Survey, utility and rescue crews need to lift a searchlight, a film camera or a crate of supplies to places that no road reaches. They arrive in an ordinary van, two people to a crew, and want to fly within minutes. We want a heavy-lift folding hexacopter for them, sold and serviced by specialist dealers, who must be able to change a damaged drive unit without opening the rest.

We expect to sell 100 a year. Dealers should pay about €16,000, so parts and labour must stay near €8,000. We have a general machine, sheet-metal, plastics and electronics shop, with the usual outside suppliers of castings, forgings, extrusions, composites, springs, motors and finishing.

Existing payloads bolt to four M5 threads on a 100 mm square. Dealers' chargers suit packs of 51.8 V nominal.

| Need | Target or limit |
|---|---|
| Payload | 20 kg |
| Hover with full payload | 0.3 h |
| Electric power in that hover | 6.6 kW |
| Greatest thrust, over full weight | at least 1.8 |
| Mass with batteries, no payload | at most 40 kg, for two people |
| Span over the turning blades | at most 3.3 m |
| Folded, standing | at most 1.2 m across, 1.1 m high |
| Free height under the payload mount | at least 400 mm |
| Landing, full load, both sides touching | twice the weight |
| Weather | -10 to 40 °C, rain |
| Unfolding and battery change | no tools |
| Emergency motor stop from the ground | independent of flight software |

The designer's answer:

**What the load asks of each rotor**

I allow 32 kg for the aircraft with batteries, so it takes off at 52 kg. Each rotor then hovers at 52 × 9.81 / 6 = 85 N. I size the structure for 185 N per rotor, at 4,000 rpm. Landing at twice the weight puts 255 N on each of four legs.

**Rotor size against span and folded length**

In a hexagon, neighbouring rotors stand as far apart as each stands from the centre. With rotors at 1,000 mm and propellers of 926 mm, the tips pass 74 mm apart and the span is 2,926 mm. The ideal hover power of such a disc is about 610 W, so 1,100 W of electric power leaves room for real losses. Propellers of 750 mm would make a handier aircraft, but need 23% more power. Rotors at 1,125 mm with propellers of 1,050 mm would use the whole span limit and save power, but the folded arms would then reach the floor unless the legs grew too.

**Folding down, so that lift closes the joint**

Arms that fold a quarter turn sideways about a hinge at 388 mm would leave their rotors 725 mm from the centre, which is 1,450 mm across and too wide. Arms that fold down stay within about 1,020 mm. A hinge 90 mm further in would bring the hanging arms into the braces between the legs.

The hinge lies 21 mm below the tube's axis. At 185 N the joint carries 185 × 0.612 = 113 N m. The upper end faces press together about 34 mm above the pin, so the pin takes 3.3 kN. In double shear that is 33 MPa in an 8 mm hardened shoulder screw. The latch on top holds only the arm's own weight. Its hook is a 6° wedge that sinks until the play is gone, and a ball-lock pin fits under its tail only when the hook is home.

Two phenolic washers, squeezed by the hinge nut, give about 10 N m of drag, so that an arm that is let go sinks only part of the way. The fold halves are milled from 7075, then bonded, clamped and dowelled to the tubes.

**Arms and a hub that works as a box**

The arms are 30 × 26 mm carbon tube. The worst bending is where the stub leaves its clamp, 786 mm from the rotor: 145 N m over 1,155 mm³ is 126 MPa.

At the outermost clamp screws an arm brings 147 N m into the hub. A single 6 mm plate would see about 260 MPa between its openings, roughly the yield of 6061. Two 2 mm plates with a 36 mm gap turn the moment into a push and pull of 3.9 kN, or about 20 MPa, for two thirds of the metal. Milled root clamps carry the shear between them.

Carbon plates would save about 0.7 kg of the 52. The cost aim decides for laser-cut aluminium.

**Drive pods that come off whole**

A brushless outrunner turns each propeller directly; a gearbox would add wear and a part to service. In hover, 1,100 W at about 2,700 rpm is at most 3.9 N m, or 4.1 at the weight tallied below, against 4.5 rated. At 185 N the torque is at most 8.5 N m, against a peak of 11.

The shaft runs in two 6901 bearings, preloaded with 80 N by a wave spring. The turned motor base is bearing tower, lid of the controller's tub and heat spreader in one. An O-ring seals that joint, and drains empty the dish above it. A key screw and two clamp screws free the pod, and its connector then draws out of the tube.

**Blades**

An aircraft carries six blades of each hand, 600 of each a year before spares. That repays two moulds, where laid-up carbon blades would cost hand work each time. PPS-GF40 is stiff and takes up little water.

I estimate a blade's pull at 4,000 rpm as 3.4 kN. The steel pivot sleeve sits in both clamp plates and takes it in double shear at 47 MPa. The blades fold by hand on acetal washers, and spinning straightens them.

**Legs set by the hanging arms**

A folded arm reaches 664 mm below its hinge. With the hinge at 777 mm the pods hang 113 mm off the floor, and the payload mount is 494 mm up. The fixed legs lean 20° to set the skids 752 mm apart.

In the specified landing, 255 N acts 179 mm outboard of the cross bar. That is 46 N m, or 154 MPa in the 18 × 15 mm leg. Milled braces tie each pair of legs. The gear's fittings are turned or milled, because 400 of each a year, or 800 brace halves, don't repay a casting tool.

**Batteries and payload in one stack**

Two packs of 22 Ah hold 2.28 kWh; the hover needs 1.98. A single pack would weigh 11 kg and be awkward to slide in. The bent-sheet box hangs from the hub and steps in at the top, where the legs converge. Its floor rests on the cross bars, and two milled rails trap those bars and carry the M5 payload threads.

The door hooks onto two screw heads and is held by two knobs, which need only be slackened. The battery plugs stand in the open above it and serve as the isolator.

**Leads, and a stop that bypasses software**

Hover draws 127 A, or 21 A per arm; with the tallied weight, 137 and 23. A climb at the end of a charge takes up to 70 A per arm, too much for XT60 plugs, so the arms have XT90. Each pack then gives 6 × 70 / 2 = 210 A through 6 AWG leads; its cells, five abreast and rated 45 A each, can give 225 A. Each arm has an 80 A fuse on the power board, and its leads run inside the tube. Through the fold they are bunched in a braid, with 135 mm of slack coiled beyond it for folding and for unplugging the pod.

The arming switch, or the telemetry radio's switch output, cuts the gate supply of all six controllers directly.

**Covering the electronics**

The canopy is vacuum formed in ASA over one tool. An injection mould for a cover 472 mm across would never pay at 100 a year.

**Assembly and service**

The plates, root clamps and stubs come first, then box and landing gear, then the hinged arms. Pods are built on the bench and pushed on. Board, avionics, canopy and blades follow, and the battery plugs go in last.

**Check against the brief**

- Payload: the mount matches; lifting 20 kg is to be tested. The box shoulder would reach about 150 MPa at twice the load if the cross bars gave no help, so it is the part to watch.
- Hover time and power: time to be tested, power missed by my tally. The packs hold enough for 0.3 h at 6.6 kW. My tally of pieces comes nearer 34.5 kg than 32, which would raise the power by about 7%, to 7.1 kW; 0.3 h then takes 2.1 of the 2.28 kWh. Will the buyer accept that, or pay for longer arms and legs with the 1,050 mm propellers, at about 7.1 × 926 / 1,050 = 6.3 kW before their added weight? That is only about 5% inside the limit, so it too would have to be tested. The model below still has the 926 mm propellers and the shorter arms and legs.
- Thrust: to be tested. The end of a charge sets the current limit: 60 A per controller would give 2.0 times the weight at 51.8 V, but only about 1.7 near 42 V. At the tallied weight, 1.8 takes 1,180 W × 1.8^1.5 / 42 V = 68 A. The controllers are set to allow 70 A, still capped at 4,000 rpm, which is enough for (70 × 42 / 1,180)^(2/3) = 1.84; connectors, battery leads and packs are rated to match. A thrust of 1.8 times the weight, 160 N per rotor, takes 4,000 × √(160 / 185) = 3,720 rpm; whether a motor of 100 rpm/V, which turns 4,200 unloaded at 42 V, still reaches it is to be tested.
- Mass: met, at 32 kg by design and 34.5 by tally.
- Span: met, 2,926 mm.
- Folded size: met, about 1,025 mm across and 948 high. In the van, a loose foam block pushed onto each arm tube is to hold both blades in slits in its sides; it isn't in the model yet. At 120 mm wide, and ending 100 mm above the tube's axis, it would reach 388 + 21 + 100 = 509 mm from the centre. It must be bright orange, because no motor may start with one left on.
- Free height: met, 494 mm.
- Landing: to be tested. The tallied weight raises the legs' stress to 161 MPa. Touching down on one skid would double that to about 320 MPa, so the drop test should include it.
- Weather: to be tested. The motor's pressed ring keeps 0.03 mm of its 0.06 mm grip at -10 °C.
- No tools: met. The six safety pins come right out, and if one could be lost, a crew would one day fly without it. Each therefore hangs on a 60 mm cord, tied through a hole in its fold's lug. Stretched outward, cord and pin end 428 + 60 + 26 = 514 mm from the centre, 23 mm short of the blade tips.
- Flying within minutes: to be timed, with a crew of two.
- Motor stop: met by the wiring; its radio range is to be tested.
- Changing a drive unit: met, with three screws and one connector.
- Battery voltage: met, 51.8 V nominal.
- Cost: not costed. Parts and labour have still to be added up against the €8,000. Aluminium plates, the formed canopy, moulded blades and bent-sheet box serve it.

One more weak spot: I estimate blade flutter near 4,800 rpm, only a fifth above top speed. It needs a spin test before any flight.

design.py (build123d, millimetres) builds the pieces and their assembly, and ends with product, the parts list, where each made piece names the folder of its shop programs. Its other words: bodies: what moves as one, the first standing still; joins: how the copies of a body hold; joints: a tree, each at 0 in the pose drawn; stops: copies that meet at the end of a range; springs: their two ends; cables: drawn only; order: each copy with the way it comes from, and how far; show: about six seconds of the product at work; carries: the load of its use; yearly: how many are made in a year; spec: the ratings, loads, sizes and flows of such a product; drives: what moves each axis; tools: tool points with their payload; balances: it walks, flies, swims or balances; tolerances: datums, sizes and fits that matter, by piece. Part 1 of 3:

FILE: design.py
"""Heavy-lift folding hexacopter: six umbrella-fold arms with direct-drive pods, on braced skids."""

import math

from build123d import *


# ---- Layout. The nose is at -y; an arm's frame has x outward along its tube.
ARM_COUNT = 6
ARM_STEP = 360 / ARM_COUNT
ARM_Z = 798
ROTOR_R = 1000
FOLD_R = 388
TUBE_D, TUBE_BORE = 30, 26
STUB_L, ARM_L = 300, 551
BOND = 0.1  # on diameter, in every bonded socket; the carbon tubes are sold ground to h9
CLEAR = {3: 3.4, 4: 4.5, 5: 5.5}
PITCH = {3: 0.5, 4: 0.7, 5: 0.8, 6: 1}
CLINCH_HOLE = {3: 4.2, 4: 5.4}
LEAD_IN = 0.5
SINK_THREAD, BASE_THREAD, SHAFT_THREAD, SOCKET_THREAD, PINCH_THREAD = 6.5, 7.5, 11, 10, 9.5  # depths of the blind threads
CLAMP_THREAD, ESC_THREAD, EYE_THREAD = 8, 4.5, 6.5  # likewise
RUBBER_FIT = 0.8  # on diameter, of grommets, plugs and sleeves
KEY_R, KEY_X, KEY_DOWEL, KEY_PLAY = 88, 26, (3, 6), 0.1  # a screw at the root and a dowel in each half of the fold clock the tubes
POD_KEY_X, POD_KEY_SEAT, KEY_SEAT_D = -62, 23, 8  # a screw clocks the pod, and keeps it on if its clamp slackens

# ---- Hub
HUB_R, HUB_FLAT = 236, 222
PLATE_T, HUB_GAP = 2, 36
HUB_BOTTOM, HUB_TOP = ARM_Z - HUB_GAP / 2 - PLATE_T, ARM_Z + HUB_GAP / 2 + PLATE_T
LOWER_OPENING, UPPER_OPENING = 70, 112
BATTERY_GROMMET = (64, 75, 2)  # keeps the unfused battery leads off the lower plate's edge: bore, diameter and thickness of its lips
WINDOW_R, WINDOW = 178, (44, 80, 12)  # lightening, under the canopy
LEAD_HOLE_R, LEAD_HOLE_D = 97, 14
SPACER_AT = (220, 46)
CLAMP_W, CLAMP_ENDS, CLAMP_BOLT_Y = 48, (74, 214), 19.5
CLAMP_PINCH_RS, CLAMP_WEB_RS, CLAMP_SLIT, CLAMP_LIP_D = (84, 206), (110, 170), 28, 25
CLAMP_WINDOW, CLAMP_WEB, CLAMP_BOSS_R, CLAMP_CORNER = (93, 198), 2.5, 4.2, 5.2
LEAD_LANE, POWER_LEAD_D, SIGNAL_LEAD_D = 6, 4.5, 3.6  # the leads in an arm
GRIP_T, GRIP_SQUEEZE, GRIP_CUT, LEAD_SQUEEZE = 5, 1, 0.3, 0.4
LOOM_R, LOOM_SLEEVE = 2.7, (11, -60, 100)  # the leads bunched at the fold, and their braid: its diameter and ends
COIL_R, COIL_PITCH, COIL_TURNS, COIL_RAMP, COIL_LEAD_IN = 9.5, 55, 6.5, 1.25, 4  # 135 mm of slack: folding takes 33, and unplugging a pod 80
ACCESS_D = 9  # over the screws of box and leg sockets
SWITCH_AT, SWITCH_HOLE = (0, 190), 10.2

# ---- Canopy
CANOPY_T, CANOPY_H, CANOPY_SPHERE = 3, 130, 286
CANOPY_SEAM = (3, 0.9, 180)  # a groove across the cheeks: its own radius, its depth, the radius of its path
CANOPY_EAVE_R, CANOPY_FOOT_R = 229, 231
CANOPY_EDGE, CANOPY_EAVE = 5, 9
SCOOP_BACK, SCOOP_BACK_W, SCOOP_SPREAD, SCOOP_CORNER, SCOOP_DRAFT = 113, 53, 8, 10, 3
CANOPY_SCREW_AT, CANOPY_HOLE = (138, 40), 4
HEADING_MARK = (8, 2, 600)  # likewise, over the crown

# ---- Avionics
POWER_BOARD_D, BOARD_T, POWER_BOARD_Z = 156, 1.6, HUB_TOP + 32
POST_XY = 47
SOCKET_R, SOCKET_PITCH, SOCKET, SOCKET_PIN_HOLE = 61, 10.9, (10, 21, 16), 2.7  # XT90PW, lying at the rim with its mouth outward
PLUG_H, PLUG_NOSE = 16, (7.6, 17.4, 8)
SIGNAL_AT, BATTERY_PAD, POWER_PIN_HOLE = (70.5, 14.5), (7, 7), 5.8
SIGNAL_SIDES = (1, 1, -1, 1, 1, -1)  # of each arm's signal socket, away from the dampers
LOOP_RS, LOOP_IN = (15, 11.5), 52  # power and signal leads turn under the board, and down through the deck at that radius
REGULATOR_TAP, SPARE_TAP_Y, HARNESS_Y, STOP_AT = (44, 19), 31, 66, (2, 42)
DAMPER_D, DAMPER_H = 10, 20
TRAY_Z = POWER_BOARD_Z + BOARD_T + DAMPER_H
TRAY_W, TRAY_CORNER = 132, 18
CONTROLLER = (44, 84, 24)
MODULE, MODULE_AT = (34, 32, 14), (44, 19)

# ---- Fold. Its frame lies on the arm's axis, in the face where the halves butt.
SLEEVE_D, SLEEVE_L, SLEEVE_SEAT = 35, 46, 11
FOLD_BORE, FOLD_MOUTH = 20, 1.2
SLEEVE_BLEND = 4.2
LUG_X, LUG_Y, LUG_TOP, LUG_BOTTOM = 22.5, 25, 5, -8
LUG_SCREW, LUG_SEAT, LUG_SEAT_D = (30, 20.5), 4, 8
SLIT, SLIT_X = 1, 16
PIVOT_Z, KNUCKLE_R, KNUCKLE_L, KNUCKLE_BLEND = -21, 8, 16, 3.1
KNUCKLE_FLAT, KNUCKLE_HEEL = 12, -21.5
FORK_W, TONGUE_W, FORK_PLAY = 26, 12, 0.02
FORK_DEPTH, RELIEF_DEPTH, RELIEF_Z = KNUCKLE_R + 0.05, KNUCKLE_R + 0.6, -10
PIN_D, PIN_PLAY, BUSH_BORE, BUSH_D, BUSH_L, PRESS = 8, 0.04, 8.02, 10, 13.6, 0.03
PIN_HEAD, PIN_L, PIN_THREAD = (13, 5.5), 25, (6, 11)  # ISO 7379 8 x 25
# The nut is set until the hinge drags with 10 N m (2.6 kN on both washers): an arm that is let go stops short of its end, and a folded one stays
BRAKE_BORE, BRAKE_D, BRAKE_T, CONE_WASHER = 10.1, 15.6, 1, (6.4, 14, 1.5, 1.8)  # DIN 6796 6: bore, outside, thickness, fitted height
FORK_SLOT = TONGUE_W + 2 * (BRAKE_T + FORK_PLAY)
FOLD_RANGE = 90  # downward
EAR_W, EAR_R, EAR_GAP, EAR_FLOOR = 18, 4.5, 10.4, 17.8
LATCH_Z, LATCH_X, DOWEL_D = 22.5, 18, 4
SAFETY_X, SAFETY_PLAY, SAFETY_PULL = SLEEVE_L - EAR_R, 0.3, 26  # a pin under the tail, which goes in only when the hook is home
CORD_AT, CORD_HOLE = (40, -21.5), 2.5  # through a lug of the tongue: the pin's cord is tied there
LEVER_W, LEVER_BOSS, LEVER_HOLE = 10, 4.2, 4.1
LEVER_TOP, LEVER_NOSE, LEVER_TOOTH = 30, -13, 20
LEVER_TAIL, LEVER_TAIL_Z, LEVER_T = 60, 23.8, 2.6
LEVER_FOOT, FOOT_PLAY = (2, 6), 0.9
HOOK_RAMP, HOOK_RESERVE, LATCH_RANGE = 6, 1.6, 12  # the hook is a self-locking wedge, which sinks until all play is gone
LEVER_UNDER, LEVER_THROAT = LATCH_Z + DOWEL_D / 2 + SAFETY_PLAY, LATCH_Z + DOWEL_D / 2 + HOOK_RESERVE
SPRING_X, SPRING_D, SPRING_WIRE, SPRING_FREE = 33, 7, 0.8, 13  # 3.5 N at the tail, 7 N when open
SPRING_FOOT, SPRING_TOP, SPRING_SEAT_D = 16.2, 26.3, 7.5

# ---- Pod. Its frame lies where the rotor's axis crosses the arm's.
POD_D, POD_BOTTOM, POD_TOP = 102, -1, 18
NECK_X, NECK_W = -82, 62
KEEL_BOTTOM, KEEL_SLOPE, KEEL_NOSE = -28, 30, 50
POD_BORE, POD_FLOOR = 88, 2
POD_SEAT, POD_CABLE_BORE = FOLD_R + SLEEVE_SEAT + ARM_L - ROTOR_R, 22
POD_PLUG, POD_PLUG_X, POD_PLUG_NOSE = (11, 20, 20), -107, (7, 16, 8)  # each half of the pod's connector, and where they meet in the tube
CUSHION_T = 8
WELL, WELL_X, WELL_FLOOR = (70, 30), -5, -24
CAN_ROOM, CAN_FLOOR = (70, 36), -8  # the well's mouth, round the capacitors
POD_SLIT, POD_SAW_D, POD_SAW_END = 2, 50, (-65, -38)
PINCH_XS, PINCH_Z, PINCH_SEAT, PINCH_SEAT_D = (-74, -61), -21, 12, 9.5
POD_SCREW_R, POD_SCREW_ANGLES = 47.5, (50, 130, 230, 310)
SINK_X, SINK_END, SINK_TOP, SINK_BASE = -53, -96, 47, 5
FIN_T, FIN_GAP, FIN_COUNT, SINK_ROUND = 3, 7, 5, 12
SINK_W = FIN_COUNT * FIN_T + (FIN_COUNT - 1) * FIN_GAP
SINK_SCREW = (-68, 1.5 * (FIN_T + FIN_GAP))

# ---- Motor
BASE_D, BASE_BELT, BASE_RIM_D, BASE_RIM = 104, 25, 96, 35
SPIGOT_Z, SPIGOT_PLAY = 13, 0.1
SEAL_D, SEAL_CORD, SEAL_Z, SEAL_GROOVE = 85, 1.5, 15.5, (85.6, 2)
DISH_D, DISH_FLOOR = 89, 21
DRAIN_D, DRAIN_Z, DRAIN_ANGLES = 5, 23.7, (105, 255)
FET_ROOM_D, FET_H, PAD_T, PAD_SQUEEZE = 70, 2.3, 1.5, 0.3
FET_ROOM_TOP = SPIGOT_Z + FET_H + PAD_T - PAD_SQUEEZE
TOWER_D, TOWER_FOOT_D, TOWER_STEP, TOWER_TOP, TOWER_WAIST = 30, 34, 38, 60, 21
BEARING_BORE, BEARING_D, BEARING_W, BEARING_RING_D = 12, 24, 6, 15.8  # 6901, clearance C3
BEARING_ZS, BEARING_SEAT, BEARING_RELIEF = (24, 52), 23.98, 24.4  # N7; retaining compound keeps the rings from creeping when the base is hot
WAVE_BORE, WAVE_ROOM = 12.4, 3  # the spring that preloads both bearings
ESC_D, ESC_SCREW_R, ESC_SCREW_ANGLES = 86, 38.5, (30, 150, 270)
ESC_Z = SPIGOT_Z - BOARD_T
PHASE_R, PHASE_ANGLES, PHASE_HOLE = 30, (270, 0, 90), 7
ESC_SUPPLY_AT, ESC_SIGNAL_AT, ESC_WIRE_HOLE = (-21, 5), (-31, 0), 3.75
CARRIER_D, CARRIER_FLANGE_D, CARRIER_WINDOW, CARRIER_SPOKE, CARRIER_SPOKES = 58, 61, (17.5, 26.5), 4, 6
STATOR_D, STATOR_Z, STATOR_H, STATOR_YOKE_D, STATOR_SLOTS, END_WINDING = 84, 40, 22, 64, 36, 2.5
MAGNET_BORE, MAGNET_COUNT = 85, 42
BELL_D, BELL_BORE, BELL_Z, BELL_JOINT = 93, 89.6, 38, 68.5
SKIRT_BORE, SKIRT_Z, SKIRT_PRESS = 85.2, 62.2, 0.06  # the cap's seat in the ring: it tightens as it warms, and still grips at -10 C
BELL_DOWEL, BELL_DOWEL_HOLE, BELL_DOWEL_Z, BELL_DOWEL_ANGLES = (2, 4), 1.98, 64.6, (15, 135, 255)  # reamed through ring and cap together, once they are pressed
MOTOR_BOND = 0.06  # on diameter, for heat-cured retaining compound
CAP_Z, CAP_EDGE, CAP_CROWN, CAP_TOP, CAP_BOSS_D = 66, 70, 72, 75, 42
VENT_R, VENT_D, VENT_COUNT = 33, 6, 12
HUB_D, HUB_FOOT = 15.6, BEARING_ZS[1] + BEARING_W + WAVE_ROOM  # the diameter of all that bears on the inner rings
SHAFT_HEAD, SHAFT_END, RETAINER_T = (16, 3), BEARING_ZS[0], 3
SLIDE_D, SLIDE_ZS = BEARING_BORE - 0.01, (BEARING_ZS[0] + BEARING_W, HUB_FOOT)  # the shaft between its two seats, where the upper bearing slides under its spring

# ---- Propeller
PROP_SCREW_XY = 11  # four M4 on a 31 circle
BLADE_PIVOT, BLADE_RANGE = 30, 90
YOKE_T, YOKE_END_R, YOKE_W, STRAP_T = 7.5, 12, 32, 4
ROOT_R, ROOT_T, ROOT_L = 15, 9, 18
ROOT_BUSH_D, ROOT_HOLE = 12, 8.1  # the bushed eye bears 80 MPa at 4000 rpm and 38 in hover, of 185
ROOT_WALL, ROOT_CORE, ROOT_STRAP = 3.5, (9.8, 12.2, 42), 3.6  # coring, from below
GATE_FLAT = 0.6  # on the heel of the root: it keeps the gate's vestige off the clamp's centre block
WASHER_D, WASHER_T = 20, 0.5
DISC, DISC_FREE, DISC_GAP = (8.2, 18, 0.5), 1.1, 0.7  # DIN 2093, 250 N as fitted
BLADE_GAP = ROOT_T + 2 * WASHER_T + DISC_GAP
YOKE_BLOCK = BLADE_PIVOT - ROOT_R - 0.1
BLADE_Z = CAP_TOP + YOKE_T + WASHER_T + ROOT_T / 2
STRAP_Z = CAP_TOP + YOKE_T + BLADE_GAP
PIVOT_D, PIVOT_BORE, PIVOT_SEAT = 8, 4.2, 2
# A rotor lifts 88 N at 2760 rpm and 185 N at 4000. The inner sections are raised 4 onto the pivot's line, or a blade's 3.4 kN pull would overload its root
BLADE_ROWS = [  # from the pivot: span, leading edge y and z, trailing edge y and z, thickness, thickness of the edges
    (ROOT_L, ROOT_R, 0, -ROOT_R, 0, ROOT_T, ROOT_T),
    (30, 16, 1.5, -19, -1.5, 6, 3.8),
    (45, 17, 5.5, -29, -5.5, 4.6, 1.8),
    (62, 18, 7.5, -37, -7.5, 4.5, 1),
    (95, 20, 8, -40, -8, 4.5, 1),
    (120, 20, 7.5, -38, -7.5, 4.5, 1),
    (150, 20, 7, -35, -7, 4.5, 1),
    (230, 18, 4, -27, -6, 4.2, 1),
    (310, 17, -1, -20, -7.5, 3.5, 1),
    (380, 13, -6.5, -16, -10.5, 2.6, 1),
    (415, 7, -11.5, -16, -14.5, 2, 1),
    (433, -3, -15.5, -15, -17, 1.4, 1),
]

# ---- Landing gear. A leg's frame starts on the skid's axis, with z up the leg.
LEG_D, LEG_BORE, LEG_LEAN, LEG_Y = 18, 15, 20, 86
LEG_START, LEG_L = 12, 788
SKID_X, SKID_Z, SKID_L = 376, 14, 652
FOOT_D, FOOT_L, PLUG_HEAD = 28, 135, 2
TEE_D, TEE_TOP = 23, 34
SOCKET_W, SOCKET_HALF, SOCKET_L, SOCKET_TOE = 24, 18, 50, 24
SOCKET_SCREW_XS, SOCKET_SCREW_Y = (-9, 17), 7
SOCKET_PINCH, SOCKET_SLIT = (13.2, 41), 24
BRACE_STATIONS = (236, 397)
BRACE_H, BRACE_HALF, BRACE_WEB, BRACE_BLOCK, BRACE_SPLIT = 68, 11.5, 2.5, 24, 0.6
BRACE_BAR, BRACE_CROSS, BRACE_STRUT, BRACE_CORNER = 12, 40, 8, 3.2
BRACE_SCREW, BRACE_BOSS_R = (70, 27.5), 6.5
BAR_D, BAR_BORE, BAR_Z, BAR_L = 12, 9, 506, 364
EYE_OUT, EYE_IN, EYE_TAPER, EYE_FACE = 17, -34, 3, 15.5
EYE_SCREW_Z, EYE_SCREW_SEAT, EYE_SEAT_D = 12.6, 7, 6
LEAN = math.radians(LEG_LEAN)
LEG_TOP_X = SKID_X - (HUB_BOTTOM - SKID_Z) * math.tan(LEAN)
SOCKET_SEAT = (HUB_BOTTOM - SKID_Z) / math.cos(LEAN) - LEG_START - LEG_L
EYE_X = SKID_X - (BAR_Z - SKID_Z) * math.tan(LEAN)

# ---- Battery box. Its frame lies in the middle of its underside.
BOX_Z = BAR_Z + BAR_D / 2
BOX_W, BOX_L, BOX_SHOULDER, BOX_NECK_W = 236, 180, 160, 140
BOX_H = HUB_BOTTOM - BOX_Z
SHEET_T, BEND_R = 1.5, 1.5
BOX_LIP, RIVET_YS, RIVET_Z, RIVET_HOLE = 21, (-60, 0, 60), 13, 3.1
TAB_END, TAB_L, TAB_SCREW, BOX_EAVE = 50, 100, (58, 35), 5
END_FLANGE, END_FLANGE_ZS, END_SCREW_Y, END_SCREW_ZS = 24, (23, 150), 75, (32, 102)
KNOB_D, KNOB_H = 30, 13
DOOR_Y, DOOR_ZS, DOOR_EDGE, DOOR_PLAY = BOX_L / 2 + BEND_R, (2, 158), 64, 0.2  # its inner face, its height and its flanges' reach
DOOR_SLOTS, DOOR_DROP = (7.4, 4.5), 10  # it hooks on the heads of two screws, and behind the two knobs
RAIL_X, RAIL_L, RAIL_W, RAIL_H, RAIL_SCREW_Y, RAIL_SEAT = 50, 200, 12, 18, 70, (7.5, 6)
PAYLOAD_Y = 50  # four M5 on a 100 square
GUIDE, GUIDE_RAMP, GUIDE_Y, GUIDE_XS = (150, 5, 8), (12, 1), 13, (20, 90)  # strips on which the packs slide
PAD = (30, 20, 8)  # 35 N on each pack when the door is shut
PACK, PACK_X = (110.5, 174, 146.5), 55.5  # two tiers of 35 upright 21700 cells, 97 x 162 x 141
PACK_Y, PACK_Z = DOOR_Y - PACK[1] / 2, SHEET_T + GUIDE[1]
HANDLE, HANDLE_Y, HANDLE_BAR = (14, 100, 40), -23, 10  # a finger goes between handle and plug
PACK_PLUG, PACK_PLUG_Y, PACK_NOSE = (16, 30, 26), 62, (12, 24, 12)
PACK_LEAD_D = 8.5  # 6 AWG

# ---- Camera and antennas
CAMERA_Y, CAMERA_DROP, CAMERA_D, CAMERA_SCREW_X = -267, 52, 46, 12
CAMERA_PLATE_W, CAMERA_PLATE_Y, CAMERA_PLATE_SCREW, CAMERA_LEAD_HOLE = 44, -190, (12, -205), 8
BRACKET_R, BRACKET_L, BRACKET_D, BRACKET_W, BRACKET_TOP = 326, 20, 37, 18, 35
BRACKET_LUG, BRACKET_SCREW_Z, BRACKET_SEAT = (16, -25), -20.5, 26
BRACKET_SLOT, BRACKET_SLOT_Z = 3.4, 17.5
MAST_D, MAST_L, PUCK = 8, 86, (38, 20)
WHIP_Z, WHIP_L = 49, 88


ON_BASE = (Align.CENTER, Align.CENTER, Align.MIN)
HANGING = (Align.CENTER, Align.CENTER, Align.MAX)


def polar(radius, angle):
    return radius * math.cos(math.radians(angle)), radius * math.sin(math.radians(angle))


def both_sides(x, y):
    return [(x, -y), (x, y)]


def corners(x, y):
    return [(-x, -y), (x, -y), (x, y), (-x, y)]


def round_the_hub(points, start=0):
    """The points of one arm (start 0) or of one scoop (start 30), repeated all round."""
    return [tuple(Vector(*p).rotate(Axis.Z, start + k * ARM_STEP))[:2] for k in range(ARM_COUNT) for p in points]


def turned(profile):
    """A solid of revolution about z, from its half section (radius, z)."""
    with BuildPart() as part:
        with BuildSketch(Plane.XZ) as section:
            Polygon(*profile, align=None)
        revolve(section.sketch, Axis.Z)
    return part.part


def ring(bore, outside, z0, z1, edge=0.0):
    """A plain ring, with its four edges broken if asked."""
    a, b = bore / 2, outside / 2
    if not edge:
        return turned([(a, z0), (b, z0), (b, z1), (a, z1)])
    return turned([(a + edge, z0), (b - edge, z0), (b, z0 + edge), (b, z1 - edge), (b - edge, z1), (a + edge, z1), (a, z1 - edge), (a, z0 + edge)])


def socket_bore(d, depth):
    """What a bore takes away: its mouth is at the origin, with a lead-in, and it runs along -z."""
    return turned([(0, 0), (d / 2 + LEAD_IN, 0), (d / 2, -LEAD_IN), (d / 2, -depth), (0, -depth)])


def blind_thread(d, depth):
    """What a blind tapped hole takes away, along -z: the thread, the core drilled three pitches on, and the drill's point."""
    core, end = (d - PITCH[d]) / 2, depth + 3 * PITCH[d]
    return turned([(0, 0), (d / 2, 0), (d / 2, -depth), (core, -depth), (core, -end), (0, -end - 0.6 * core)])


# ---------------------------------------------------------------- Hub

STUB_SEAT = FOLD_R - SLEEVE_SEAT - STUB_L
CLAMP_PINCHES = [p for r in CLAMP_PINCH_RS for p in both_sides(r, CLAMP_BOLT_Y)]
CLAMP_WEB_SCREWS = [p for r in CLAMP_WEB_RS for p in both_sides(r, CLAMP_BOLT_Y)]
CLAMP_HOLES = round_the_hub(CLAMP_PINCHES + CLAMP_WEB_SCREWS)
SPACER_HOLES = round_the_hub(both_sides(*SPACER_AT))
CANOPY_HOLES = round_the_hub(both_sides(*CANOPY_SCREW_AT), ARM_STEP / 2)
POST_HOLES = corners(POST_XY, POST_XY)
TAB_HOLES = corners(*TAB_SCREW)
SOCKET_HOLES = [p for x in SOCKET_SCREW_XS for p in both_sides(x, SOCKET_SCREW_Y)]
LEG_HOLES = [(side * (LEG_TOP_X + x), leg + y) for side in (1, -1) for leg in (-LEG_Y, LEG_Y) for x, y in SOCKET_HOLES]
CAMERA_PLATE_HOLES = [(side * CAMERA_PLATE_SCREW[0], CAMERA_PLATE_SCREW[1]) for side in (-1, 1)]
CAMERA_HOLES = [(side * CAMERA_SCREW_X, CAMERA_Y) for side in (-1, 1)]


def hub_outline():
    with BuildSketch() as outline:
        Circle(HUB_R)
        RegularPolygon(HUB_FLAT, ARM_COUNT, major_radius=False, mode=Mode.INTERSECT)
    return outline.sketch


def make_lower_plate():
    with BuildPart() as plate:
        with BuildSketch():
            add(hub_outline())
            Circle(LOWER_OPENING / 2, mode=Mode.SUBTRACT)
            with Locations(*CLAMP_HOLES, *LEG_HOLES, *TAB_HOLES):
                Circle(CLEAR[4] / 2, mode=Mode.SUBTRACT)
            with Locations(*SPACER_HOLES):
                Circle(CLEAR[3] / 2, mode=Mode.SUBTRACT)
            with Locations(*CAMERA_PLATE_HOLES):
                Circle(CLINCH_HOLE[3] / 2, mode=Mode.SUBTRACT)
            with Locations(SWITCH_AT):
                Circle(SWITCH_HOLE / 2, mode=Mode.SUBTRACT)
        extrude(amount=PLATE_T)
    return plate.part


def make_upper_plate():
    with BuildPart() as plate:
        with BuildSketch():
            add(hub_outline())
            Circle(UPPER_OPENING / 2, mode=Mode.SUBTRACT)
            with PolarLocations(WINDOW_R, ARM_COUNT, ARM_STEP / 2):
                RectangleRounded(*WINDOW, mode=Mode.SUBTRACT)
            with PolarLocations(LEAD_HOLE_R, ARM_COUNT, ARM_STEP / 2):
                Circle(LEAD_HOLE_D / 2, mode=Mode.SUBTRACT)
            with Locations(*CLAMP_HOLES):
                Circle(CLEAR[4] / 2, mode=Mode.SUBTRACT)
            with PolarLocations(KEY_R, ARM_COUNT):
                Circle(CLEAR[3] / 2, mode=Mode.SUBTRACT)
            with Locations(*TAB_HOLES, *LEG_HOLES):
                Circle(ACCESS_D / 2, mode=Mode.SUBTRACT)
            with Locations(*SPACER_HOLES, *CANOPY_HOLES, *POST_HOLES):
                Circle(CLINCH_HOLE[3] / 2, mode=Mode.SUBTRACT)
        extrude(amount=PLATE_T)
    return plate.part


def make_root_clamp():
    """In its arm's frame. Two slit saddles grip the stub; the webs between them carry the shear from plate to plate, so that the hub bends as one box."""
    (inner, outer), (start, end), top = CLAMP_ENDS, CLAMP_WINDOW, HUB_GAP / 2
    with BuildPart() as clamp:
        with BuildSketch():
            with Locations(((inner + outer) / 2, 0)):
                Rectangle(outer - inner, CLAMP_W)
            with BuildSketch(mode=Mode.SUBTRACT) as window:
                with Locations(((start + end) / 2, 0)):
                    Rectangle(end - start, CLAMP_W - 2 * CLAMP_WEB)
                with Locations(*CLAMP_WEB_SCREWS):
                    Circle(CLAMP_BOSS_R, mode=Mode.SUBTRACT)
                fillet(window.vertices().filter_by(lambda v: abs(v.Y) > CLAMP_BOLT_Y + 1), CLAMP_CORNER)
        extrude(amount=top, both=True)
        with Locations(Plane.YZ.offset(outer)):
            add(socket_bore(TUBE_D, outer - STUB_SEAT), mode=Mode.SUBTRACT)
            Hole(CLAMP_LIP_D / 2)
        with Locations((inner, 0, 0), (outer, 0, 0)):
            Box(2 * CLAMP_SLIT, CLAMP_W, SLIT, mode=Mode.SUBTRACT)
        with Locations(*CLAMP_PINCHES):
            Cylinder(CLEAR[4] / 2, top, align=ON_BASE, mode=Mode.SUBTRACT)
            Cylinder(4 / 2, top, align=HANGING, mode=Mode.SUBTRACT)
        with Locations(*[Plane((*p, side * top), z_dir=(0, 0, side)) for p in CLAMP_WEB_SCREWS for side in (1, -1)]):
            add(blind_thread(4, CLAMP_THREAD), mode=Mode.SUBTRACT)
        with Locations((KEY_R, 0)):
            Cylinder(3 / 2, top, align=ON_BASE, mode=Mode.SUBTRACT)
    return clamp.part


def make_cable_grip():
    """Opens along its cut to take the leads. It shuts the stub's end or the pod's neck, and takes the pull of folding off the solder joints."""
    with BuildPart() as grip:
        with BuildSketch():
            Circle((TUBE_BORE + GRIP_SQUEEZE) / 2)
            Circle((SIGNAL_LEAD_D - LEAD_SQUEEZE) / 2, mode=Mode.SUBTRACT)
            with Locations(*both_sides(0, LEAD_LANE)):
                Circle((POWER_LEAD_D - LEAD_SQUEEZE) / 2, mode=Mode.SUBTRACT)
            with Locations((0, -LEAD_LANE)):
                Rectangle(GRIP_CUT, TUBE_BORE, align=(Align.CENTER, Align.MIN), mode=Mode.SUBTRACT)
        extrude(amount=GRIP_T)
    return grip.part


def scoop_outline(z, inset):
    """One scoop at height z, as the canopy's face sees it (inset 0) or the forming tool does."""
    grow = z * math.tan(math.radians(SCOOP_DRAFT)) + inset
    back, half, mouth = SCOOP_BACK - grow, SCOOP_BACK_W + grow, HUB_R + 20
    flare = (mouth - back) * math.tan(math.radians(SCOOP_SPREAD))
    with BuildSketch(Plane.XY.offset(z)) as outline:
        Polygon((back, -half), (mouth, -half - flare), (mouth, half + flare), (back, half), align=None)
        fillet(outline.vertices().group_by(Axis.X)[0], SCOOP_CORNER + grow)
    return outline.sketch


def canopy_body(inset):
    """The raised part of the canopy, less inset all round: a dome on a short skirt, with six scoops, a seam and a heading mark."""
    centre, sphere = CANOPY_H - CANOPY_SPHERE, CANOPY_SPHERE - inset
    on = lambda ball, r: (r, centre + math.sqrt(ball**2 - r**2))
    shoulder = on(sphere, CANOPY_EAVE_R - inset)
    with BuildPart() as body:
        with BuildSketch(Plane.XZ) as section:
            with BuildLine():
                RadiusArc(on(sphere, 0), shoulder, sphere)
                Polyline(shoulder, (CANOPY_FOOT_R - inset, 0), (0, 0), on(sphere, 0))
            make_face()
            fillet(section.vertices().sort_by_distance((*shoulder, 0))[0], CANOPY_EAVE - inset)
        revolve(axis=Axis.Z)
        scoop = loft([scoop_outline(-1, inset), scoop_outline(CANOPY_H, inset)], mode=Mode.PRIVATE)
        with PolarLocations(0, ARM_COUNT, ARM_STEP / 2):
            add(scoop, mode=Mode.SUBTRACT)
        fillet([e for e in body.edges(Select.NEW) if e.center().Z > 1], CANOPY_EDGE - inset)

        bead, depth, path = CANOPY_SEAM
        with Locations((0, 0, on(CANOPY_SPHERE + bead - depth, path)[1])):
            Torus(path, bead + inset, rotation=(0, 0, ARM_STEP / 2), mode=Mode.SUBTRACT)
        bead, depth, path = HEADING_MARK
        across = Axis((0, 0, CANOPY_H - path), (1, 0, 0))
        with BuildSketch(Plane.XZ) as mark:
            with Locations((0, CANOPY_H + bead - depth)):
                Circle(bead + inset)
        revolve(mark.sketch.rotate(across, -10), across, 20, mode=Mode.SUBTRACT)
    return body.part


def make_canopy():
    with BuildPart() as canopy:
        extrude(hub_outline(), amount=CANOPY_T)
        add(canopy_body(0))
        add(canopy_body(CANOPY_T), mode=Mode.SUBTRACT)
        with Locations(*CANOPY_HOLES):
            Cylinder(CANOPY_HOLE / 2, CANOPY_T, align=ON_BASE, mode=Mode.SUBTRACT)
    return canopy.part


def make_power_board():
    with BuildPart() as board:
        Cylinder(POWER_BOARD_D / 2, BOARD_T, align=ON_BASE)
        with Locations(*POST_HOLES):
            Hole(3.2 / 2)
        with Locations(*corners(*BATTERY_PAD)):
            Hole(POWER_PIN_HOLE / 2)
        with Locations(*round_the_hub(both_sides(SOCKET_R, SOCKET_PITCH / 2))):
            Hole(SOCKET_PIN_HOLE / 2)
    return board.part


def make_avionics_tray():
    with BuildPart() as tray:
        with BuildSketch():
            RectangleRounded(TRAY_W, TRAY_W, TRAY_CORNER)
            with Locations(*POST_HOLES):
                Circle(CLEAR[3] / 2, mode=Mode.SUBTRACT)
        extrude(amount=PLATE_T)
    return tray.part


# ---------------------------------------------------------------- Arm fold

def sleeve_section(half_width=0.0, bottom=0.0, top=0.0):
    """The sleeve's round section, with a lug, knuckle or ear blended onto it."""
    with BuildSketch(Plane.YZ) as section:
        Circle(SLEEVE_D / 2)
        if half_width:
            with Locations((0, bottom)):
                Rectangle(2 * half_width, top - bottom, align=(Align.CENTER, Align.MIN))
            roots = [v for v in section.vertices() if abs(math.hypot(v.X, v.Y) - SLEEVE_D / 2) < 1e-4 and abs(v.Y) > 1]
            fillet(roots, SLEEVE_BLEND)
    return section.sketch


def knuckle_profile(way):
    """The knuckle from the side, for the half that lies toward way (-1 inner, 1 outer)."""
    rise = math.sqrt((KNUCKLE_R + KNUCKLE_BLEND) ** 2 - KNUCKLE_BLEND**2)
    share = KNUCKLE_R / (KNUCKLE_R + KNUCKLE_BLEND)
    root, blend = (0, PIVOT_Z + rise), (-way * KNUCKLE_BLEND * share, PIVOT_Z + rise * share)
    sole = PIVOT_Z - KNUCKLE_R
    with BuildSketch(Plane.XZ) as profile:
        with BuildLine():
            RadiusArc(root, blend, way * KNUCKLE_BLEND)
            ThreePointArc(blend, (-way * KNUCKLE_R, PIVOT_Z), (0, sole))
            Polyline((0, sole), (way * KNUCKLE_FLAT, sole), (way * KNUCKLE_L, KNUCKLE_HEEL), (way * KNUCKLE_L, 0), (0, 0), root)
        make_face()
    return profile.sketch


def fold_half(way, knuckle_w, ear_xs):
    """What both halves share: a slit sleeve with two lugs, a knuckle below and ears on top."""
    along = lambda section, x0, x1: extrude(Pos(min(x0, x1), 0, 0) * section, abs(x1 - x0), dir=(1, 0, 0), mode=Mode.PRIVATE)
    with BuildPart() as half:
        add(along(sleeve_section(), 0, way * SLEEVE_L))
        add(along(sleeve_section(LUG_Y, LUG_BOTTOM, LUG_TOP), way * LUG_X, way * SLEEVE_L))
        with BuildPart() as knuckle:
            add(along(sleeve_section(knuckle_w / 2, PIVOT_Z - KNUCKLE_R), 0, way * KNUCKLE_L))
            with Locations((0, 0, PIVOT_Z)):
                Box(2 * KNUCKLE_R, knuckle_w, 4 * KNUCKLE_R)
            extrude(knuckle_profile(way), SLEEVE_D, both=True, mode=Mode.INTERSECT)
        with BuildPart() as ears:
            first, last = ear_xs[0], ear_xs[-1]
            add(along(sleeve_section(EAR_W / 2, top=LATCH_Z + EAR_R), first - EAR_R, last + EAR_R))
            with BuildSketch(Plane.XZ) as side:
                with Locations(*[(x, LATCH_Z) for x in ear_xs]):
                    Circle(EAR_R)
                    Rectangle(2 * EAR_R, LATCH_Z, align=(Align.CENTER, Align.MAX))
                if last > first:
                    with Locations((first, 0)):
                        Rectangle(last - first, EAR_FLOOR, align=(Align.MIN, Align.MIN))
                    fillet([v for v in side.vertices() if abs(v.Y - EAR_FLOOR) < 1e-4], SLEEVE_BLEND)
            extrude(amount=SLEEVE_D, both=True, mode=Mode.INTERSECT)
            with Locations((first, 0, EAR_FLOOR)):
                Box(2 * SLEEVE_L, EAR_GAP, SLEEVE_D, align=ON_BASE, mode=Mode.SUBTRACT)
        with Locations(Plane.XZ * Pos(ear_xs[0], LATCH_Z)):
            Cylinder((DOWEL_D - PRESS) / 2, SLEEVE_D, mode=Mode.SUBTRACT)
        with Locations((way * KEY_X, 0, 0)):
            Cylinder((KEY_DOWEL[0] - PRESS) / 2, SLEEVE_D, align=ON_BASE, mode=Mode.SUBTRACT)
        with Locations(Plane((way * SLEEVE_L, 0, 0), z_dir=(way, 0, 0))):
            add(socket_bore(TUBE_D + BOND, SLEEVE_L - SLEEVE_SEAT), mode=Mode.SUBTRACT)
        with Locations(Plane((0, 0, 0), z_dir=(-way, 0, 0))):
            bore, mouth = FOLD_BORE / 2, FOLD_BORE / 2 + FOLD_MOUTH + LEAD_IN
            add(turned([(0, LEAD_IN), (mouth, LEAD_IN), (bore, -FOLD_MOUTH), (bore, -SLEEVE_L), (0, -SLEEVE_L)]), mode=Mode.SUBTRACT)
        with Locations((way * (SLIT_X + SLEEVE_L) / 2, 0, 0)):
            Box(SLEEVE_L - SLIT_X, 2 * LUG_Y, SLIT, mode=Mode.SUBTRACT)
        with Locations(*both_sides(way * LUG_SCREW[0], LUG_SCREW[1])):
            Cylinder(4 / 2, SLEEVE_D, align=HANGING, mode=Mode.SUBTRACT)
            Cylinder(CLEAR[4] / 2, SLEEVE_D, align=ON_BASE, mode=Mode.SUBTRACT)
            with Locations((0, 0, LUG_SEAT)):
                Cylinder(LUG_SEAT_D / 2, SLEEVE_D, align=ON_BASE, mode=Mode.SUBTRACT)
    return half.part


def make_fold_fork():
    """The inner half. The back of its slot stops the tongue when the arm hangs plumb."""
    with BuildPart() as fork:
        add(fold_half(-1, FORK_W, [-EAR_R]))
        with Locations((-FORK_DEPTH, 0, 0)):
            Box(SLEEVE_L, FORK_SLOT, SLEEVE_D, align=(Align.MIN, Align.CENTER, Align.MAX), mode=Mode.SUBTRACT)
        with Locations(Plane.XZ * Pos(0, PIVOT_Z)):
            Cylinder(PIN_D / 2, SLEEVE_D, mode=Mode.SUBTRACT)
    return fork.part


def make_fold_tongue():
    """The outer half, which carries the latch and its safety pin."""
    with BuildPart() as tongue:
        add(fold_half(1, TONGUE_W, [LATCH_X, SAFETY_X]))
        with BuildSketch(Plane.YZ.offset(RELIEF_DEPTH)):
            for side in (-1, 1):
                with Locations((side * (TONGUE_W + SLEEVE_D) / 2, RELIEF_Z)):
                    RectangleRounded(SLEEVE_D, SLEEVE_D, 1.6, align=(Align.CENTER, Align.MAX))
        extrude(amount=-SLEEVE_D, mode=Mode.SUBTRACT)
        with Locations(Plane.XZ * Pos(0, PIVOT_Z)):
            Cylinder(BUSH_D / 2, SLEEVE_D, mode=Mode.SUBTRACT)
        with Locations(Plane.XZ * Pos(SAFETY_X, LATCH_Z)):
            Cylinder(LEVER_HOLE / 2, SLEEVE_D, mode=Mode.SUBTRACT)
        with Locations((SPRING_X, 0, SPRING_FOOT)):
            Cylinder(SPRING_SEAT_D / 2, SLEEVE_D, align=ON_BASE, mode=Mode.SUBTRACT)
        with Locations(CORD_AT):
            Cylinder(CORD_HOLE / 2, SLEEVE_D, mode=Mode.SUBTRACT)
    return tongue.part


def make_fold_bush():
    """It stands out of the tongue on both sides, to carry the friction washers."""
    return ring(BUSH_BORE, BUSH_D + PRESS, 0, BUSH_L, 0.3)


def make_fold_washer():
    return ring(BRAKE_BORE, BRAKE_D, 0, BRAKE_T)


def make_latch_lever():
    """In the fold's frame. Its hook lies over the fork's catch pin and draws the halves together; pressing the tail lifts it.
    While the arm hangs, the foot rests on the sleeve: the spring stays seated, and the sloped nose meets the pin and rides over it."""
    ramp = math.radians(HOOK_RAMP)
    hook = lambda z: -EAR_R - DOWEL_D / 2 / math.cos(ramp) + (z - LATCH_Z) * math.tan(ramp)
    (toe, heel), sole, under, throat = LEVER_FOOT, SLEEVE_D / 2 + FOOT_PLAY, LEVER_UNDER, LEVER_THROAT
    with BuildPart() as lever:
        with BuildSketch(Plane.XZ) as side:
            Polygon((LEVER_NOSE, LEVER_TOP), (LEVER_NOSE, throat + 1), (hook(LEVER_TOOTH) - 1.5, LEVER_TOOTH), (hook(LEVER_TOOTH), LEVER_TOOTH), (hook(throat), throat),
                    (toe, throat), (toe, sole), (heel, sole), (heel, under), (SLEEVE_L, under), (LEVER_TAIL, LEVER_TAIL_Z), (LEVER_TAIL, LEVER_TAIL_Z + LEVER_T), (LATCH_X, LEVER_TOP), align=None)
            with Locations((LATCH_X, LATCH_Z)):
                Circle(LEVER_BOSS)
            fillet([v for v in side.vertices() if under - 0.1 < v.Y < throat + 0.1 and v.X < SPRING_X], 1.6)
            with Locations((LATCH_X, LATCH_Z)):
                Circle(LEVER_HOLE / 2, mode=Mode.SUBTRACT)
        extrude(amount=LEVER_W / 2, both=True)
        with Locations((SPRING_X, 0, SPRING_TOP)):
            Cylinder(SPRING_SEAT_D / 2, LEVER_BOSS, align=HANGING, mode=Mode.SUBTRACT)
    return lever.part


def make_latch_spring():
    return ring(SPRING_D - 2 * SPRING_WIRE, SPRING_D, 0, SPRING_TOP - SPRING_FOOT)


# ---------------------------------------------------------------- Pod and motor

POD_SCREWS = [polar(POD_SCREW_R, a) for a in POD_SCREW_ANGLES]
ESC_SCREWS = [polar(ESC_SCREW_R, a) for a in ESC_SCREW_ANGLES]
PHASE_HOLES = [polar(PHASE_R, a) for a in PHASE_ANGLES]
PROP_SCREWS = corners(PROP_SCREW_XY, PROP_SCREW_XY)


def keel_outline(z):
    """The keel in plan at height z: a round nose, and a square end where the tube goes in."""
    taper = (POD_BOTTOM - z) * math.tan(math.radians(KEEL_SLOPE))
    half, centre = NECK_W / 2 - 1 - taper, KEEL_NOSE - (NECK_W / 2 - 1)
    with BuildSketch(Plane.XY.offset(z)) as outline:
        with BuildLine():
            Polyline((centre, half), (NECK_X, half), (NECK_X, -half), (centre, -half))
            ThreePointArc((centre, -half), (centre + half, 0), (centre, half))
        make_face()
    return outline.sketch


def make_pod_housing():
    """A tub for the speed controller, over a keel that clamps the arm and holds the capacitors."""
    reach = math.hypot(NECK_X, NECK_W / 2)
    tangent = math.degrees(math.atan2(NECK_W / 2, NECK_X) - math.acos(POD_D / 2 / reach))
    with BuildPart() as pod:
        with BuildSketch(Plane.XY.offset(POD_BOTTOM)):
            with BuildLine():
                Polyline(polar(POD_D / 2, tangent), (NECK_X, NECK_W / 2), (NECK_X, -NECK_W / 2), polar(POD_D / 2, -tangent))
                ThreePointArc(polar(POD_D / 2, -tangent), (POD_D / 2, 0), polar(POD_D / 2, tangent))
            make_face()
        extrude(amount=POD_TOP - POD_BOTTOM)
        loft([keel_outline(POD_BOTTOM), keel_outline(KEEL_BOTTOM)], ruled=True)
        with Locations((0, 0, POD_TOP)):
            add(socket_bore(POD_BORE, POD_TOP - POD_FLOOR), mode=Mode.SUBTRACT)
        with BuildSketch(Plane.XY.offset(WELL_FLOOR)):
            with Locations((WELL_X, 0)):
                SlotOverall(*WELL)
        extrude(amount=POD_TOP - WELL_FLOOR, mode=Mode.SUBTRACT)
        with BuildSketch(Plane.XY.offset(CAN_FLOOR)):
            with Locations((WELL_X, 0)):
                SlotOverall(*CAN_ROOM)
        extrude(amount=POD_TOP - CAN_FLOOR, mode=Mode.SUBTRACT)
        with Locations(Plane((NECK_X, 0, 0), z_dir=(-1, 0, 0))):
            add(socket_bore(TUBE_D, POD_SEAT - NECK_X), mode=Mode.SUBTRACT)
            Cylinder(TUBE_BORE / 2, POD_SEAT + GRIP_T - NECK_X, align=HANGING, mode=Mode.SUBTRACT)
            Cylinder(POD_CABLE_BORE / 2, WELL_X - WELL[0] / 2 + WELL[1] / 2 - NECK_X, align=HANGING, mode=Mode.SUBTRACT)
        with BuildSketch(Plane.XZ):
            with Locations(POD_SAW_END):
                Circle(POD_SAW_D / 2)
                Rectangle(POD_SAW_D, POD_SAW_D, align=(Align.MAX, Align.CENTER))
        extrude(amount=POD_SLIT / 2, both=True, mode=Mode.SUBTRACT)
        with Locations(*[Plane.XZ * Pos(x, PINCH_Z) for x in PINCH_XS]):
            add(blind_thread(5, PINCH_THREAD), mode=Mode.SUBTRACT)
            Cylinder(CLEAR[5] / 2, NECK_W, align=ON_BASE, mode=Mode.SUBTRACT)
            with Locations((0, 0, PINCH_SEAT)):
                Cylinder(PINCH_SEAT_D / 2, NECK_W, align=ON_BASE, mode=Mode.SUBTRACT)
        with Locations(Plane.XZ * Pos(POD_KEY_X, 0)):
            Cylinder(4 / 2, NECK_W, align=ON_BASE, mode=Mode.SUBTRACT)
            with Locations((0, 0, POD_KEY_SEAT)):
                Cylinder(KEY_SEAT_D / 2, NECK_W, align=ON_BASE, mode=Mode.SUBTRACT)
        with Locations(*POD_SCREWS):
            Hole(CLEAR[3] / 2)
        with Locations(*[(*p, POD_TOP) for p in both_sides(*SINK_SCREW)]):
            add(blind_thread(3, SINK_THREAD), mode=Mode.SUBTRACT)
    return pod.part


def make_plug_cushion():
    """Keeps the pod's connector from rattling in the tube."""
    with BuildPart() as cushion:
        with BuildSketch():
            Circle((TUBE_BORE + GRIP_SQUEEZE) / 2)
            RectangleRounded(POD_PLUG[0] - 1, POD_PLUG[1] - 1, 2.5, mode=Mode.SUBTRACT)
        extrude(amount=CUSHION_T)
    return cushion.part


def make_heat_sink():
    """Fins on the pod's neck, in the downwash."""
    with BuildPart() as sink:
        with BuildSketch(Plane.XZ) as side:
            Polygon((SINK_END, POD_TOP), (SINK_X, POD_TOP), (SINK_X, SINK_TOP), (SINK_END, SINK_TOP), align=None)
            fillet(side.vertices().group_by(Axis.Y)[-1].sort_by(Axis.X)[0], SINK_ROUND)
        extrude(amount=SINK_W / 2, both=True)
        with Locations((SINK_X, 0, POD_TOP + SINK_BASE)), GridLocations(0, FIN_T + FIN_GAP, 1, FIN_COUNT - 1):
            Box(SINK_X - SINK_END, FIN_GAP, SINK_TOP, align=(Align.MAX, Align.CENTER, Align.MIN), mode=Mode.SUBTRACT)
        with Locations(*both_sides(*SINK_SCREW)):
            Hole(CLEAR[3] / 2)
    return sink.part


def make_motor_base():
    """Lid of the pod, heat spreader of the controller, and bearing tower of the motor. Each bearing is pressed from its own end onto the waist."""
    spigot, seat, relief, (groove_d, groove_w) = (POD_BORE - SPIGOT_PLAY) / 2, BEARING_SEAT / 2, BEARING_RELIEF / 2, SEAL_GROOVE
    lower, upper = BEARING_ZS
    with BuildPart() as base:
        add(turned([
            (FET_ROOM_D / 2, SPIGOT_Z), (spigot - LEAD_IN, SPIGOT_Z), (spigot, SPIGOT_Z + LEAD_IN), (spigot, SEAL_Z - groove_w / 2), (groove_d / 2, SEAL_Z - groove_w / 2),
            (groove_d / 2, SEAL_Z + groove_w / 2), (spigot, SEAL_Z + groove_w / 2), (spigot, POD_TOP), (BASE_D / 2, POD_TOP), (BASE_D / 2, BASE_BELT), (BASE_RIM_D / 2, BASE_RIM),
            (DISH_D / 2, BASE_RIM), (DISH_D / 2, DISH_FLOOR), (TOWER_FOOT_D / 2, DISH_FLOOR), (TOWER_FOOT_D / 2, TOWER_STEP), (TOWER_D / 2, TOWER_STEP),
            (TOWER_D / 2, TOWER_TOP - LEAD_IN), (TOWER_D / 2 - LEAD_IN, TOWER_TOP), (seat + LEAD_IN, TOWER_TOP), (seat, TOWER_TOP - LEAD_IN), (seat, upper), (TOWER_WAIST / 2, upper),
            (TOWER_WAIST / 2, lower + BEARING_W), (seat, lower + BEARING_W), (seat, lower), (relief, lower - 1), (relief, FET_ROOM_TOP), (FET_ROOM_D / 2, FET_ROOM_TOP)]))
        with Locations(*[Plane((*p, SPIGOT_Z), z_dir=(0, 0, -1)) for p in ESC_SCREWS]):
            add(blind_thread(3, ESC_THREAD), mode=Mode.SUBTRACT)
        with Locations(*PHASE_HOLES):
            Cylinder(PHASE_HOLE / 2, DISH_FLOOR, align=ON_BASE, mode=Mode.SUBTRACT)
        with Locations(*[Plane((*p, POD_TOP), z_dir=(0, 0, -1)) for p in POD_SCREWS]):
            add(blind_thread(3, BASE_THREAD), mode=Mode.SUBTRACT)
        with Locations(*[Plane((*polar(BASE_D / 2, a), DRAIN_Z), z_dir=(*polar(1, a), 0)) for a in DRAIN_ANGLES]):
            Cylinder(DRAIN_D / 2, BASE_D - DISH_D + 4, mode=Mode.SUBTRACT)
    return base.part


def make_stator_carrier():
    inner, outer = CARRIER_WINDOW
    with BuildPart() as carrier:
        add(turned([(TOWER_D / 2 + LEAD_IN, TOWER_STEP), (CARRIER_FLANGE_D / 2, TOWER_STEP), (CARRIER_FLANGE_D / 2, STATOR_Z), (CARRIER_D / 2, STATOR_Z), (CARRIER_D / 2, TOWER_TOP - LEAD_IN),
                    (CARRIER_D / 2 - LEAD_IN, TOWER_TOP), ((TOWER_D + MOTOR_BOND) / 2, TOWER_TOP), ((TOWER_D + MOTOR_BOND) / 2, TOWER_STEP + LEAD_IN)]))
        with BuildSketch() as windows:
            Circle(outer)
            Circle(inner, mode=Mode.SUBTRACT)
            with PolarLocations(outer, CARRIER_SPOKES):
                Rectangle(outer, CARRIER_SPOKE, mode=Mode.SUBTRACT)
            fillet(windows.vertices(), 3.2)
        extrude(amount=TOWER_TOP, mode=Mode.SUBTRACT)
    return carrier.part


def make_stator():
    """Laminated core with its 36 coils."""
    tooth = (STATOR_D - STATOR_YOKE_D) / 2
    with BuildPart() as stator:
        with BuildSketch(Plane.XY.offset(STATOR_Z)):
            Circle(STATOR_YOKE_D / 2)
            with PolarLocations(STATOR_D / 2, STATOR_SLOTS):
                Rectangle(tooth + 1, 4.4, align=(Align.MAX, Align.CENTER))
            Circle((CARRIER_D + MOTOR_BOND) / 2, mode=Mode.SUBTRACT)
        extrude(amount=STATOR_H)
        with Locations((0, 0, STATOR_Z + STATOR_H / 2)), PolarLocations(STATOR_YOKE_D / 2 + tooth / 2, STATOR_SLOTS):
            Box(tooth - 2, 4.4, STATOR_H + 2 * END_WINDING)
    return stator.part


def make_magnet_set():
    """42 arc magnets, north and south in turn, on their carrier strip."""
    with BuildPart() as magnets:
        with BuildSketch(Plane.XY.offset(STATOR_Z)):
            Circle((BELL_BORE - BOND) / 2)
            Circle(MAGNET_BORE / 2 + 0.1, mode=Mode.SUBTRACT)
            with PolarLocations(MAGNET_BORE / 2, MAGNET_COUNT, 2):
                Rectangle(3.4, 1, mode=Mode.SUBTRACT)
        extrude(amount=STATOR_H)
    return magnets.part


BELL_DOWELS = [Rot(0, 0, a) * Plane.YZ.offset(BELL_D / 2 - BELL_DOWEL[1]).location * Pos(0, BELL_DOWEL_Z) for a in BELL_DOWEL_ANGLES]


def make_magnet_ring():
    with BuildPart() as drum:
        add(ring(BELL_BORE, BELL_D, BELL_Z, BELL_JOINT, 0.3))
        with Locations(*BELL_DOWELS):
            Cylinder(BELL_DOWEL_HOLE / 2, 3 * BELL_DOWEL[1], mode=Mode.SUBTRACT)
    return drum.part

def make_bell_cap():
    """Its skirt is pressed into the magnet ring, and three dowels through both carry the torque."""
    bore, spigot = BEARING_BORE / 2 - PRESS / 2, (BELL_BORE + SKIRT_PRESS) / 2
    with BuildPart() as cap:
        add(turned([(bore, HUB_FOOT), (HUB_D / 2, HUB_FOOT), (HUB_D / 2, CAP_Z), (SKIRT_BORE / 2, CAP_Z), (SKIRT_BORE / 2, SKIRT_Z), (spigot - 0.3, SKIRT_Z), (spigot, SKIRT_Z + 0.3),
                    (spigot, BELL_JOINT), (BELL_D / 2, BELL_JOINT), (BELL_D / 2, CAP_EDGE), (CAP_BOSS_D / 2, CAP_CROWN), (CAP_BOSS_D / 2, CAP_TOP), (bore + LEAD_IN, CAP_TOP), (bore, CAP_TOP - LEAD_IN)]))
        with Locations(*BELL_DOWELS):
            Cylinder(BELL_DOWEL_HOLE / 2, 3 * BELL_DOWEL[1], mode=Mode.SUBTRACT)
        with PolarLocations(VENT_R, VENT_COUNT):
            Hole(VENT_D / 2)
        with Locations(*PROP_SCREWS):
            Hole(4 / 2)
    return cap.part


def make_rotor_shaft():
    """Its head takes the lift from the cap, and centres the propeller."""
    r, (head, head_h) = BEARING_BORE / 2, SHAFT_HEAD
    top = CAP_TOP + head_h
    with BuildPart() as shaft:
        add(turned([(0, SHAFT_END), (r - LEAD_IN, SHAFT_END), (r, SHAFT_END + LEAD_IN), (r, CAP_TOP), (head / 2 - 0.02, CAP_TOP), (head / 2 - 0.02, top - LEAD_IN), (head / 2 - LEAD_IN, top), (0, top)]))
        add(ring(SLIDE_D, head, *SLIDE_ZS), mode=Mode.SUBTRACT)
        with Locations(Plane((0, 0, SHAFT_END), z_dir=(0, 0, -1))):
            add(blind_thread(5, SHAFT_THREAD), mode=Mode.SUBTRACT)
    return shaft.part


def make_shaft_retainer():
    return ring(CLEAR[5], HUB_D, BEARING_ZS[0] - RETAINER_T, BEARING_ZS[0])


def make_speed_controller():
    with BuildPart() as board:
        Cylinder(ESC_D / 2, BOARD_T, align=ON_BASE)
        with Locations(*ESC_SCREWS):
            Hole(3.2 / 2)
        with Locations(*PHASE_HOLES, *both_sides(*ESC_SUPPLY_AT)):
            Hole(ESC_WIRE_HOLE / 2)
    return board.part


def make_thermal_pad():
    with BuildPart() as pad:
        with BuildSketch():
            Circle(FET_ROOM_D / 2 - 0.5)
            Circle(BEARING_D / 2 + 1, mode=Mode.SUBTRACT)
            with Locations(*PHASE_HOLES):
                Circle(POWER_LEAD_D / 2, mode=Mode.SUBTRACT)
        extrude(amount=PAD_T)
    return pad.part


# ---------------------------------------------------------------- Propeller

BLADE_PIVOTS = [(BLADE_PIVOT, 0), (-BLADE_PIVOT, 0)]


def clamp_outline():
    with BuildSketch() as outline:
        SlotCenterToCenter(2 * BLADE_PIVOT, 2 * YOKE_END_R)
        Polygon((-BLADE_PIVOT, YOKE_END_R), (-BLADE_PIVOT, -YOKE_END_R), (-YOKE_BLOCK, -YOKE_W / 2), (YOKE_BLOCK, -YOKE_W / 2),
                (BLADE_PIVOT, -YOKE_END_R), (BLADE_PIVOT, YOKE_END_R), (YOKE_BLOCK, YOKE_W / 2), (-YOKE_BLOCK, YOKE_W / 2), align=None)
    return outline.sketch


def make_blade_yoke():
    """The lower clamp plate. Its centre block spaces the upper one, and stops the blades when they are folded."""
    with BuildPart() as yoke:
        extrude(clamp_outline(), YOKE_T)
        Box(2 * YOKE_BLOCK, YOKE_W, YOKE_T + BLADE_GAP, align=ON_BASE)
        with Locations(Plane(Vector(), z_dir=(0, 0, -1))):
            add(socket_bore(SHAFT_HEAD[0], YOKE_T + BLADE_GAP), mode=Mode.SUBTRACT)
        with Locations(*PROP_SCREWS):
            Hole(CLEAR[4] / 2)
        with Locations(*[(*p, YOKE_T) for p in BLADE_PIVOTS]):
            CounterBoreHole(4 / 2, PIVOT_D / 2, PIVOT_SEAT)
    return yoke.part


def make_blade_strap():
    """The upper clamp plate."""
    with BuildPart() as strap:
        extrude(clamp_outline(), STRAP_T)
        Hole(SHAFT_HEAD[0] / 2)
        with Locations(*PROP_SCREWS):
            Hole(CLEAR[4] / 2)
        with Locations(*[Plane((*p, 0), z_dir=(0, 0, -1)) for p in BLADE_PIVOTS]):
            CounterBoreHole(PIVOT_BORE / 2, PIVOT_D / 2, PIVOT_SEAT)
    return strap.part


def make_blade_pivot():
    """A sleeve, seated in both clamp plates: it takes the blade's pull in double shear, and the screw's squeeze."""
    return ring(PIVOT_BORE, PIVOT_D - PIN_PLAY, -PIVOT_SEAT, BLADE_GAP + PIVOT_SEAT)


def make_blade_bush():
    """Bonded into the blade's eye: it spreads the pull, and takes the wear of folding."""
    return ring(ROOT_HOLE, ROOT_BUSH_D, -ROOT_T / 2, ROOT_T / 2)


def make_friction_washer():
    return ring(ROOT_HOLE, WASHER_D, 0, WASHER_T)


def aerofoil(span, lead_y, lead_z, trail_y, trail_z, thick, edge):
    """A flat-bottomed section with upright edges, at which the mould parts."""
    stations = (0, 0.04, 0.12, 0.3, 0.55, 0.8, 1)
    fullness = (0, 0.6, 0.9, 1, 0.85, 0.4, 0)  # full toward the leading edge, against flutter
    side = lambda way, share: [(span, lead_y + s * (trail_y - lead_y), lead_z + s * (trail_z - lead_z) + way * (edge / 2 + share * f * (thick - edge))) for s, f in zip(stations, fullness)]
    back, face = side(1, 0.85), side(-1, 0.15)
    return Wire([Edge.make_spline(back, parameters=stations), Edge.make_line(back[-1], face[-1]), Edge.make_spline(face, parameters=stations), Edge.make_line(face[0], back[0])])


def blade_body():
    """The origin is the middle of the pivot."""
    with BuildPart() as body:
        with BuildSketch():
            Circle(ROOT_R)
            Rectangle(ROOT_L, 2 * ROOT_R, align=(Align.MIN, Align.CENTER))
            Circle((ROOT_BUSH_D + BOND) / 2, mode=Mode.SUBTRACT)
            with Locations((GATE_FLAT - ROOT_R, 0)):
                Rectangle(ROOT_R, ROOT_R, align=(Align.MAX, Align.CENTER), mode=Mode.SUBTRACT)
        extrude(amount=ROOT_T / 2, both=True)
        add(Solid.make_loft([aerofoil(*row) for row in BLADE_ROWS]))
    return body.part


def blade_cores():
    """The pockets under the root. They leave a thick loop round the bush, whose two straps run out into the blade, and a rim."""
    loop, rim, length = ROOT_CORE
    with BuildPart() as cores:
        with BuildSketch(Plane.XY.offset(-2 * ROOT_T)) as plan:
            Circle(rim)
            Rectangle(length, 2 * rim, align=(Align.MIN, Align.CENTER))
            Circle(loop, mode=Mode.SUBTRACT)
            with Locations(*both_sides(0, loop - ROOT_STRAP / 2)):
                Rectangle(length, ROOT_STRAP, align=(Align.MIN, Align.CENTER), mode=Mode.SUBTRACT)
            fillet([v for v in plan.vertices() if v.X > 1], 0.8)
        extrude(plan.sketch, 3 * ROOT_T, taper=0.7)
        add(blade_body().moved(Pos(0, 0, -ROOT_WALL)), mode=Mode.INTERSECT)
    return cores.part


def blade(hand):
    """hand 1 turns anticlockwise seen from above, -1 clockwise."""
    with BuildPart() as part:
        add(blade_body())
        add(blade_cores(), mode=Mode.SUBTRACT)
        if hand < 0:
            mirror(about=Plane.XZ, mode=Mode.REPLACE)
    return part.part


def make_blade_cw():
    return blade(-1)


def make_blade_ccw():
    return blade(1)  # every other rotor turns the other way, or their torques would not cancel


# ---------------------------------------------------------------- Landing gear

def down_the_leg(out, down):
    """(x, z) in a leg socket, from distances across the leg and down it."""
    return out * math.cos(LEAN) + down * math.sin(LEAN), out * math.sin(LEAN) - down * math.cos(LEAN)


SOCKET_PINCHES = [down_the_leg(side * SOCKET_PINCH[0], SOCKET_PINCH[1]) for side in (-1, 1)]


def make_leg_socket():
    """The origin is where the leg's axis meets the hub."""
    x, z = down_the_leg(0, SOCKET_L)
    with BuildPart() as socket:
        with BuildSketch(Plane.XZ):
            Polygon((-SOCKET_HALF / math.cos(LEAN), 0), down_the_leg(-SOCKET_HALF, SOCKET_L), down_the_leg(SOCKET_HALF, SOCKET_L), (SOCKET_TOE, 0), align=None)
        extrude(amount=SOCKET_W / 2, both=True)
        with Locations(Plane((x, 0, z), x_dir=(0, 1, 0), z_dir=(x, 0, z))):
            add(socket_bore(LEG_D, SOCKET_L - SOCKET_SEAT), mode=Mode.SUBTRACT)
            Box(SLIT, 4 * SOCKET_HALF, SOCKET_SLIT, align=HANGING, mode=Mode.SUBTRACT)
        with Locations(*[Plane.XZ * Pos(*p) for p in SOCKET_PINCHES]):
            Cylinder(4 / 2, SOCKET_W, align=HANGING, mode=Mode.SUBTRACT)
            Cylinder(CLEAR[4] / 2, SOCKET_W, align=ON_BASE, mode=Mode.SUBTRACT)
        with Locations(*SOCKET_HOLES):
            add(blind_thread(4, SOCKET_THREAD), mode=Mode.SUBTRACT)
    return socket.part
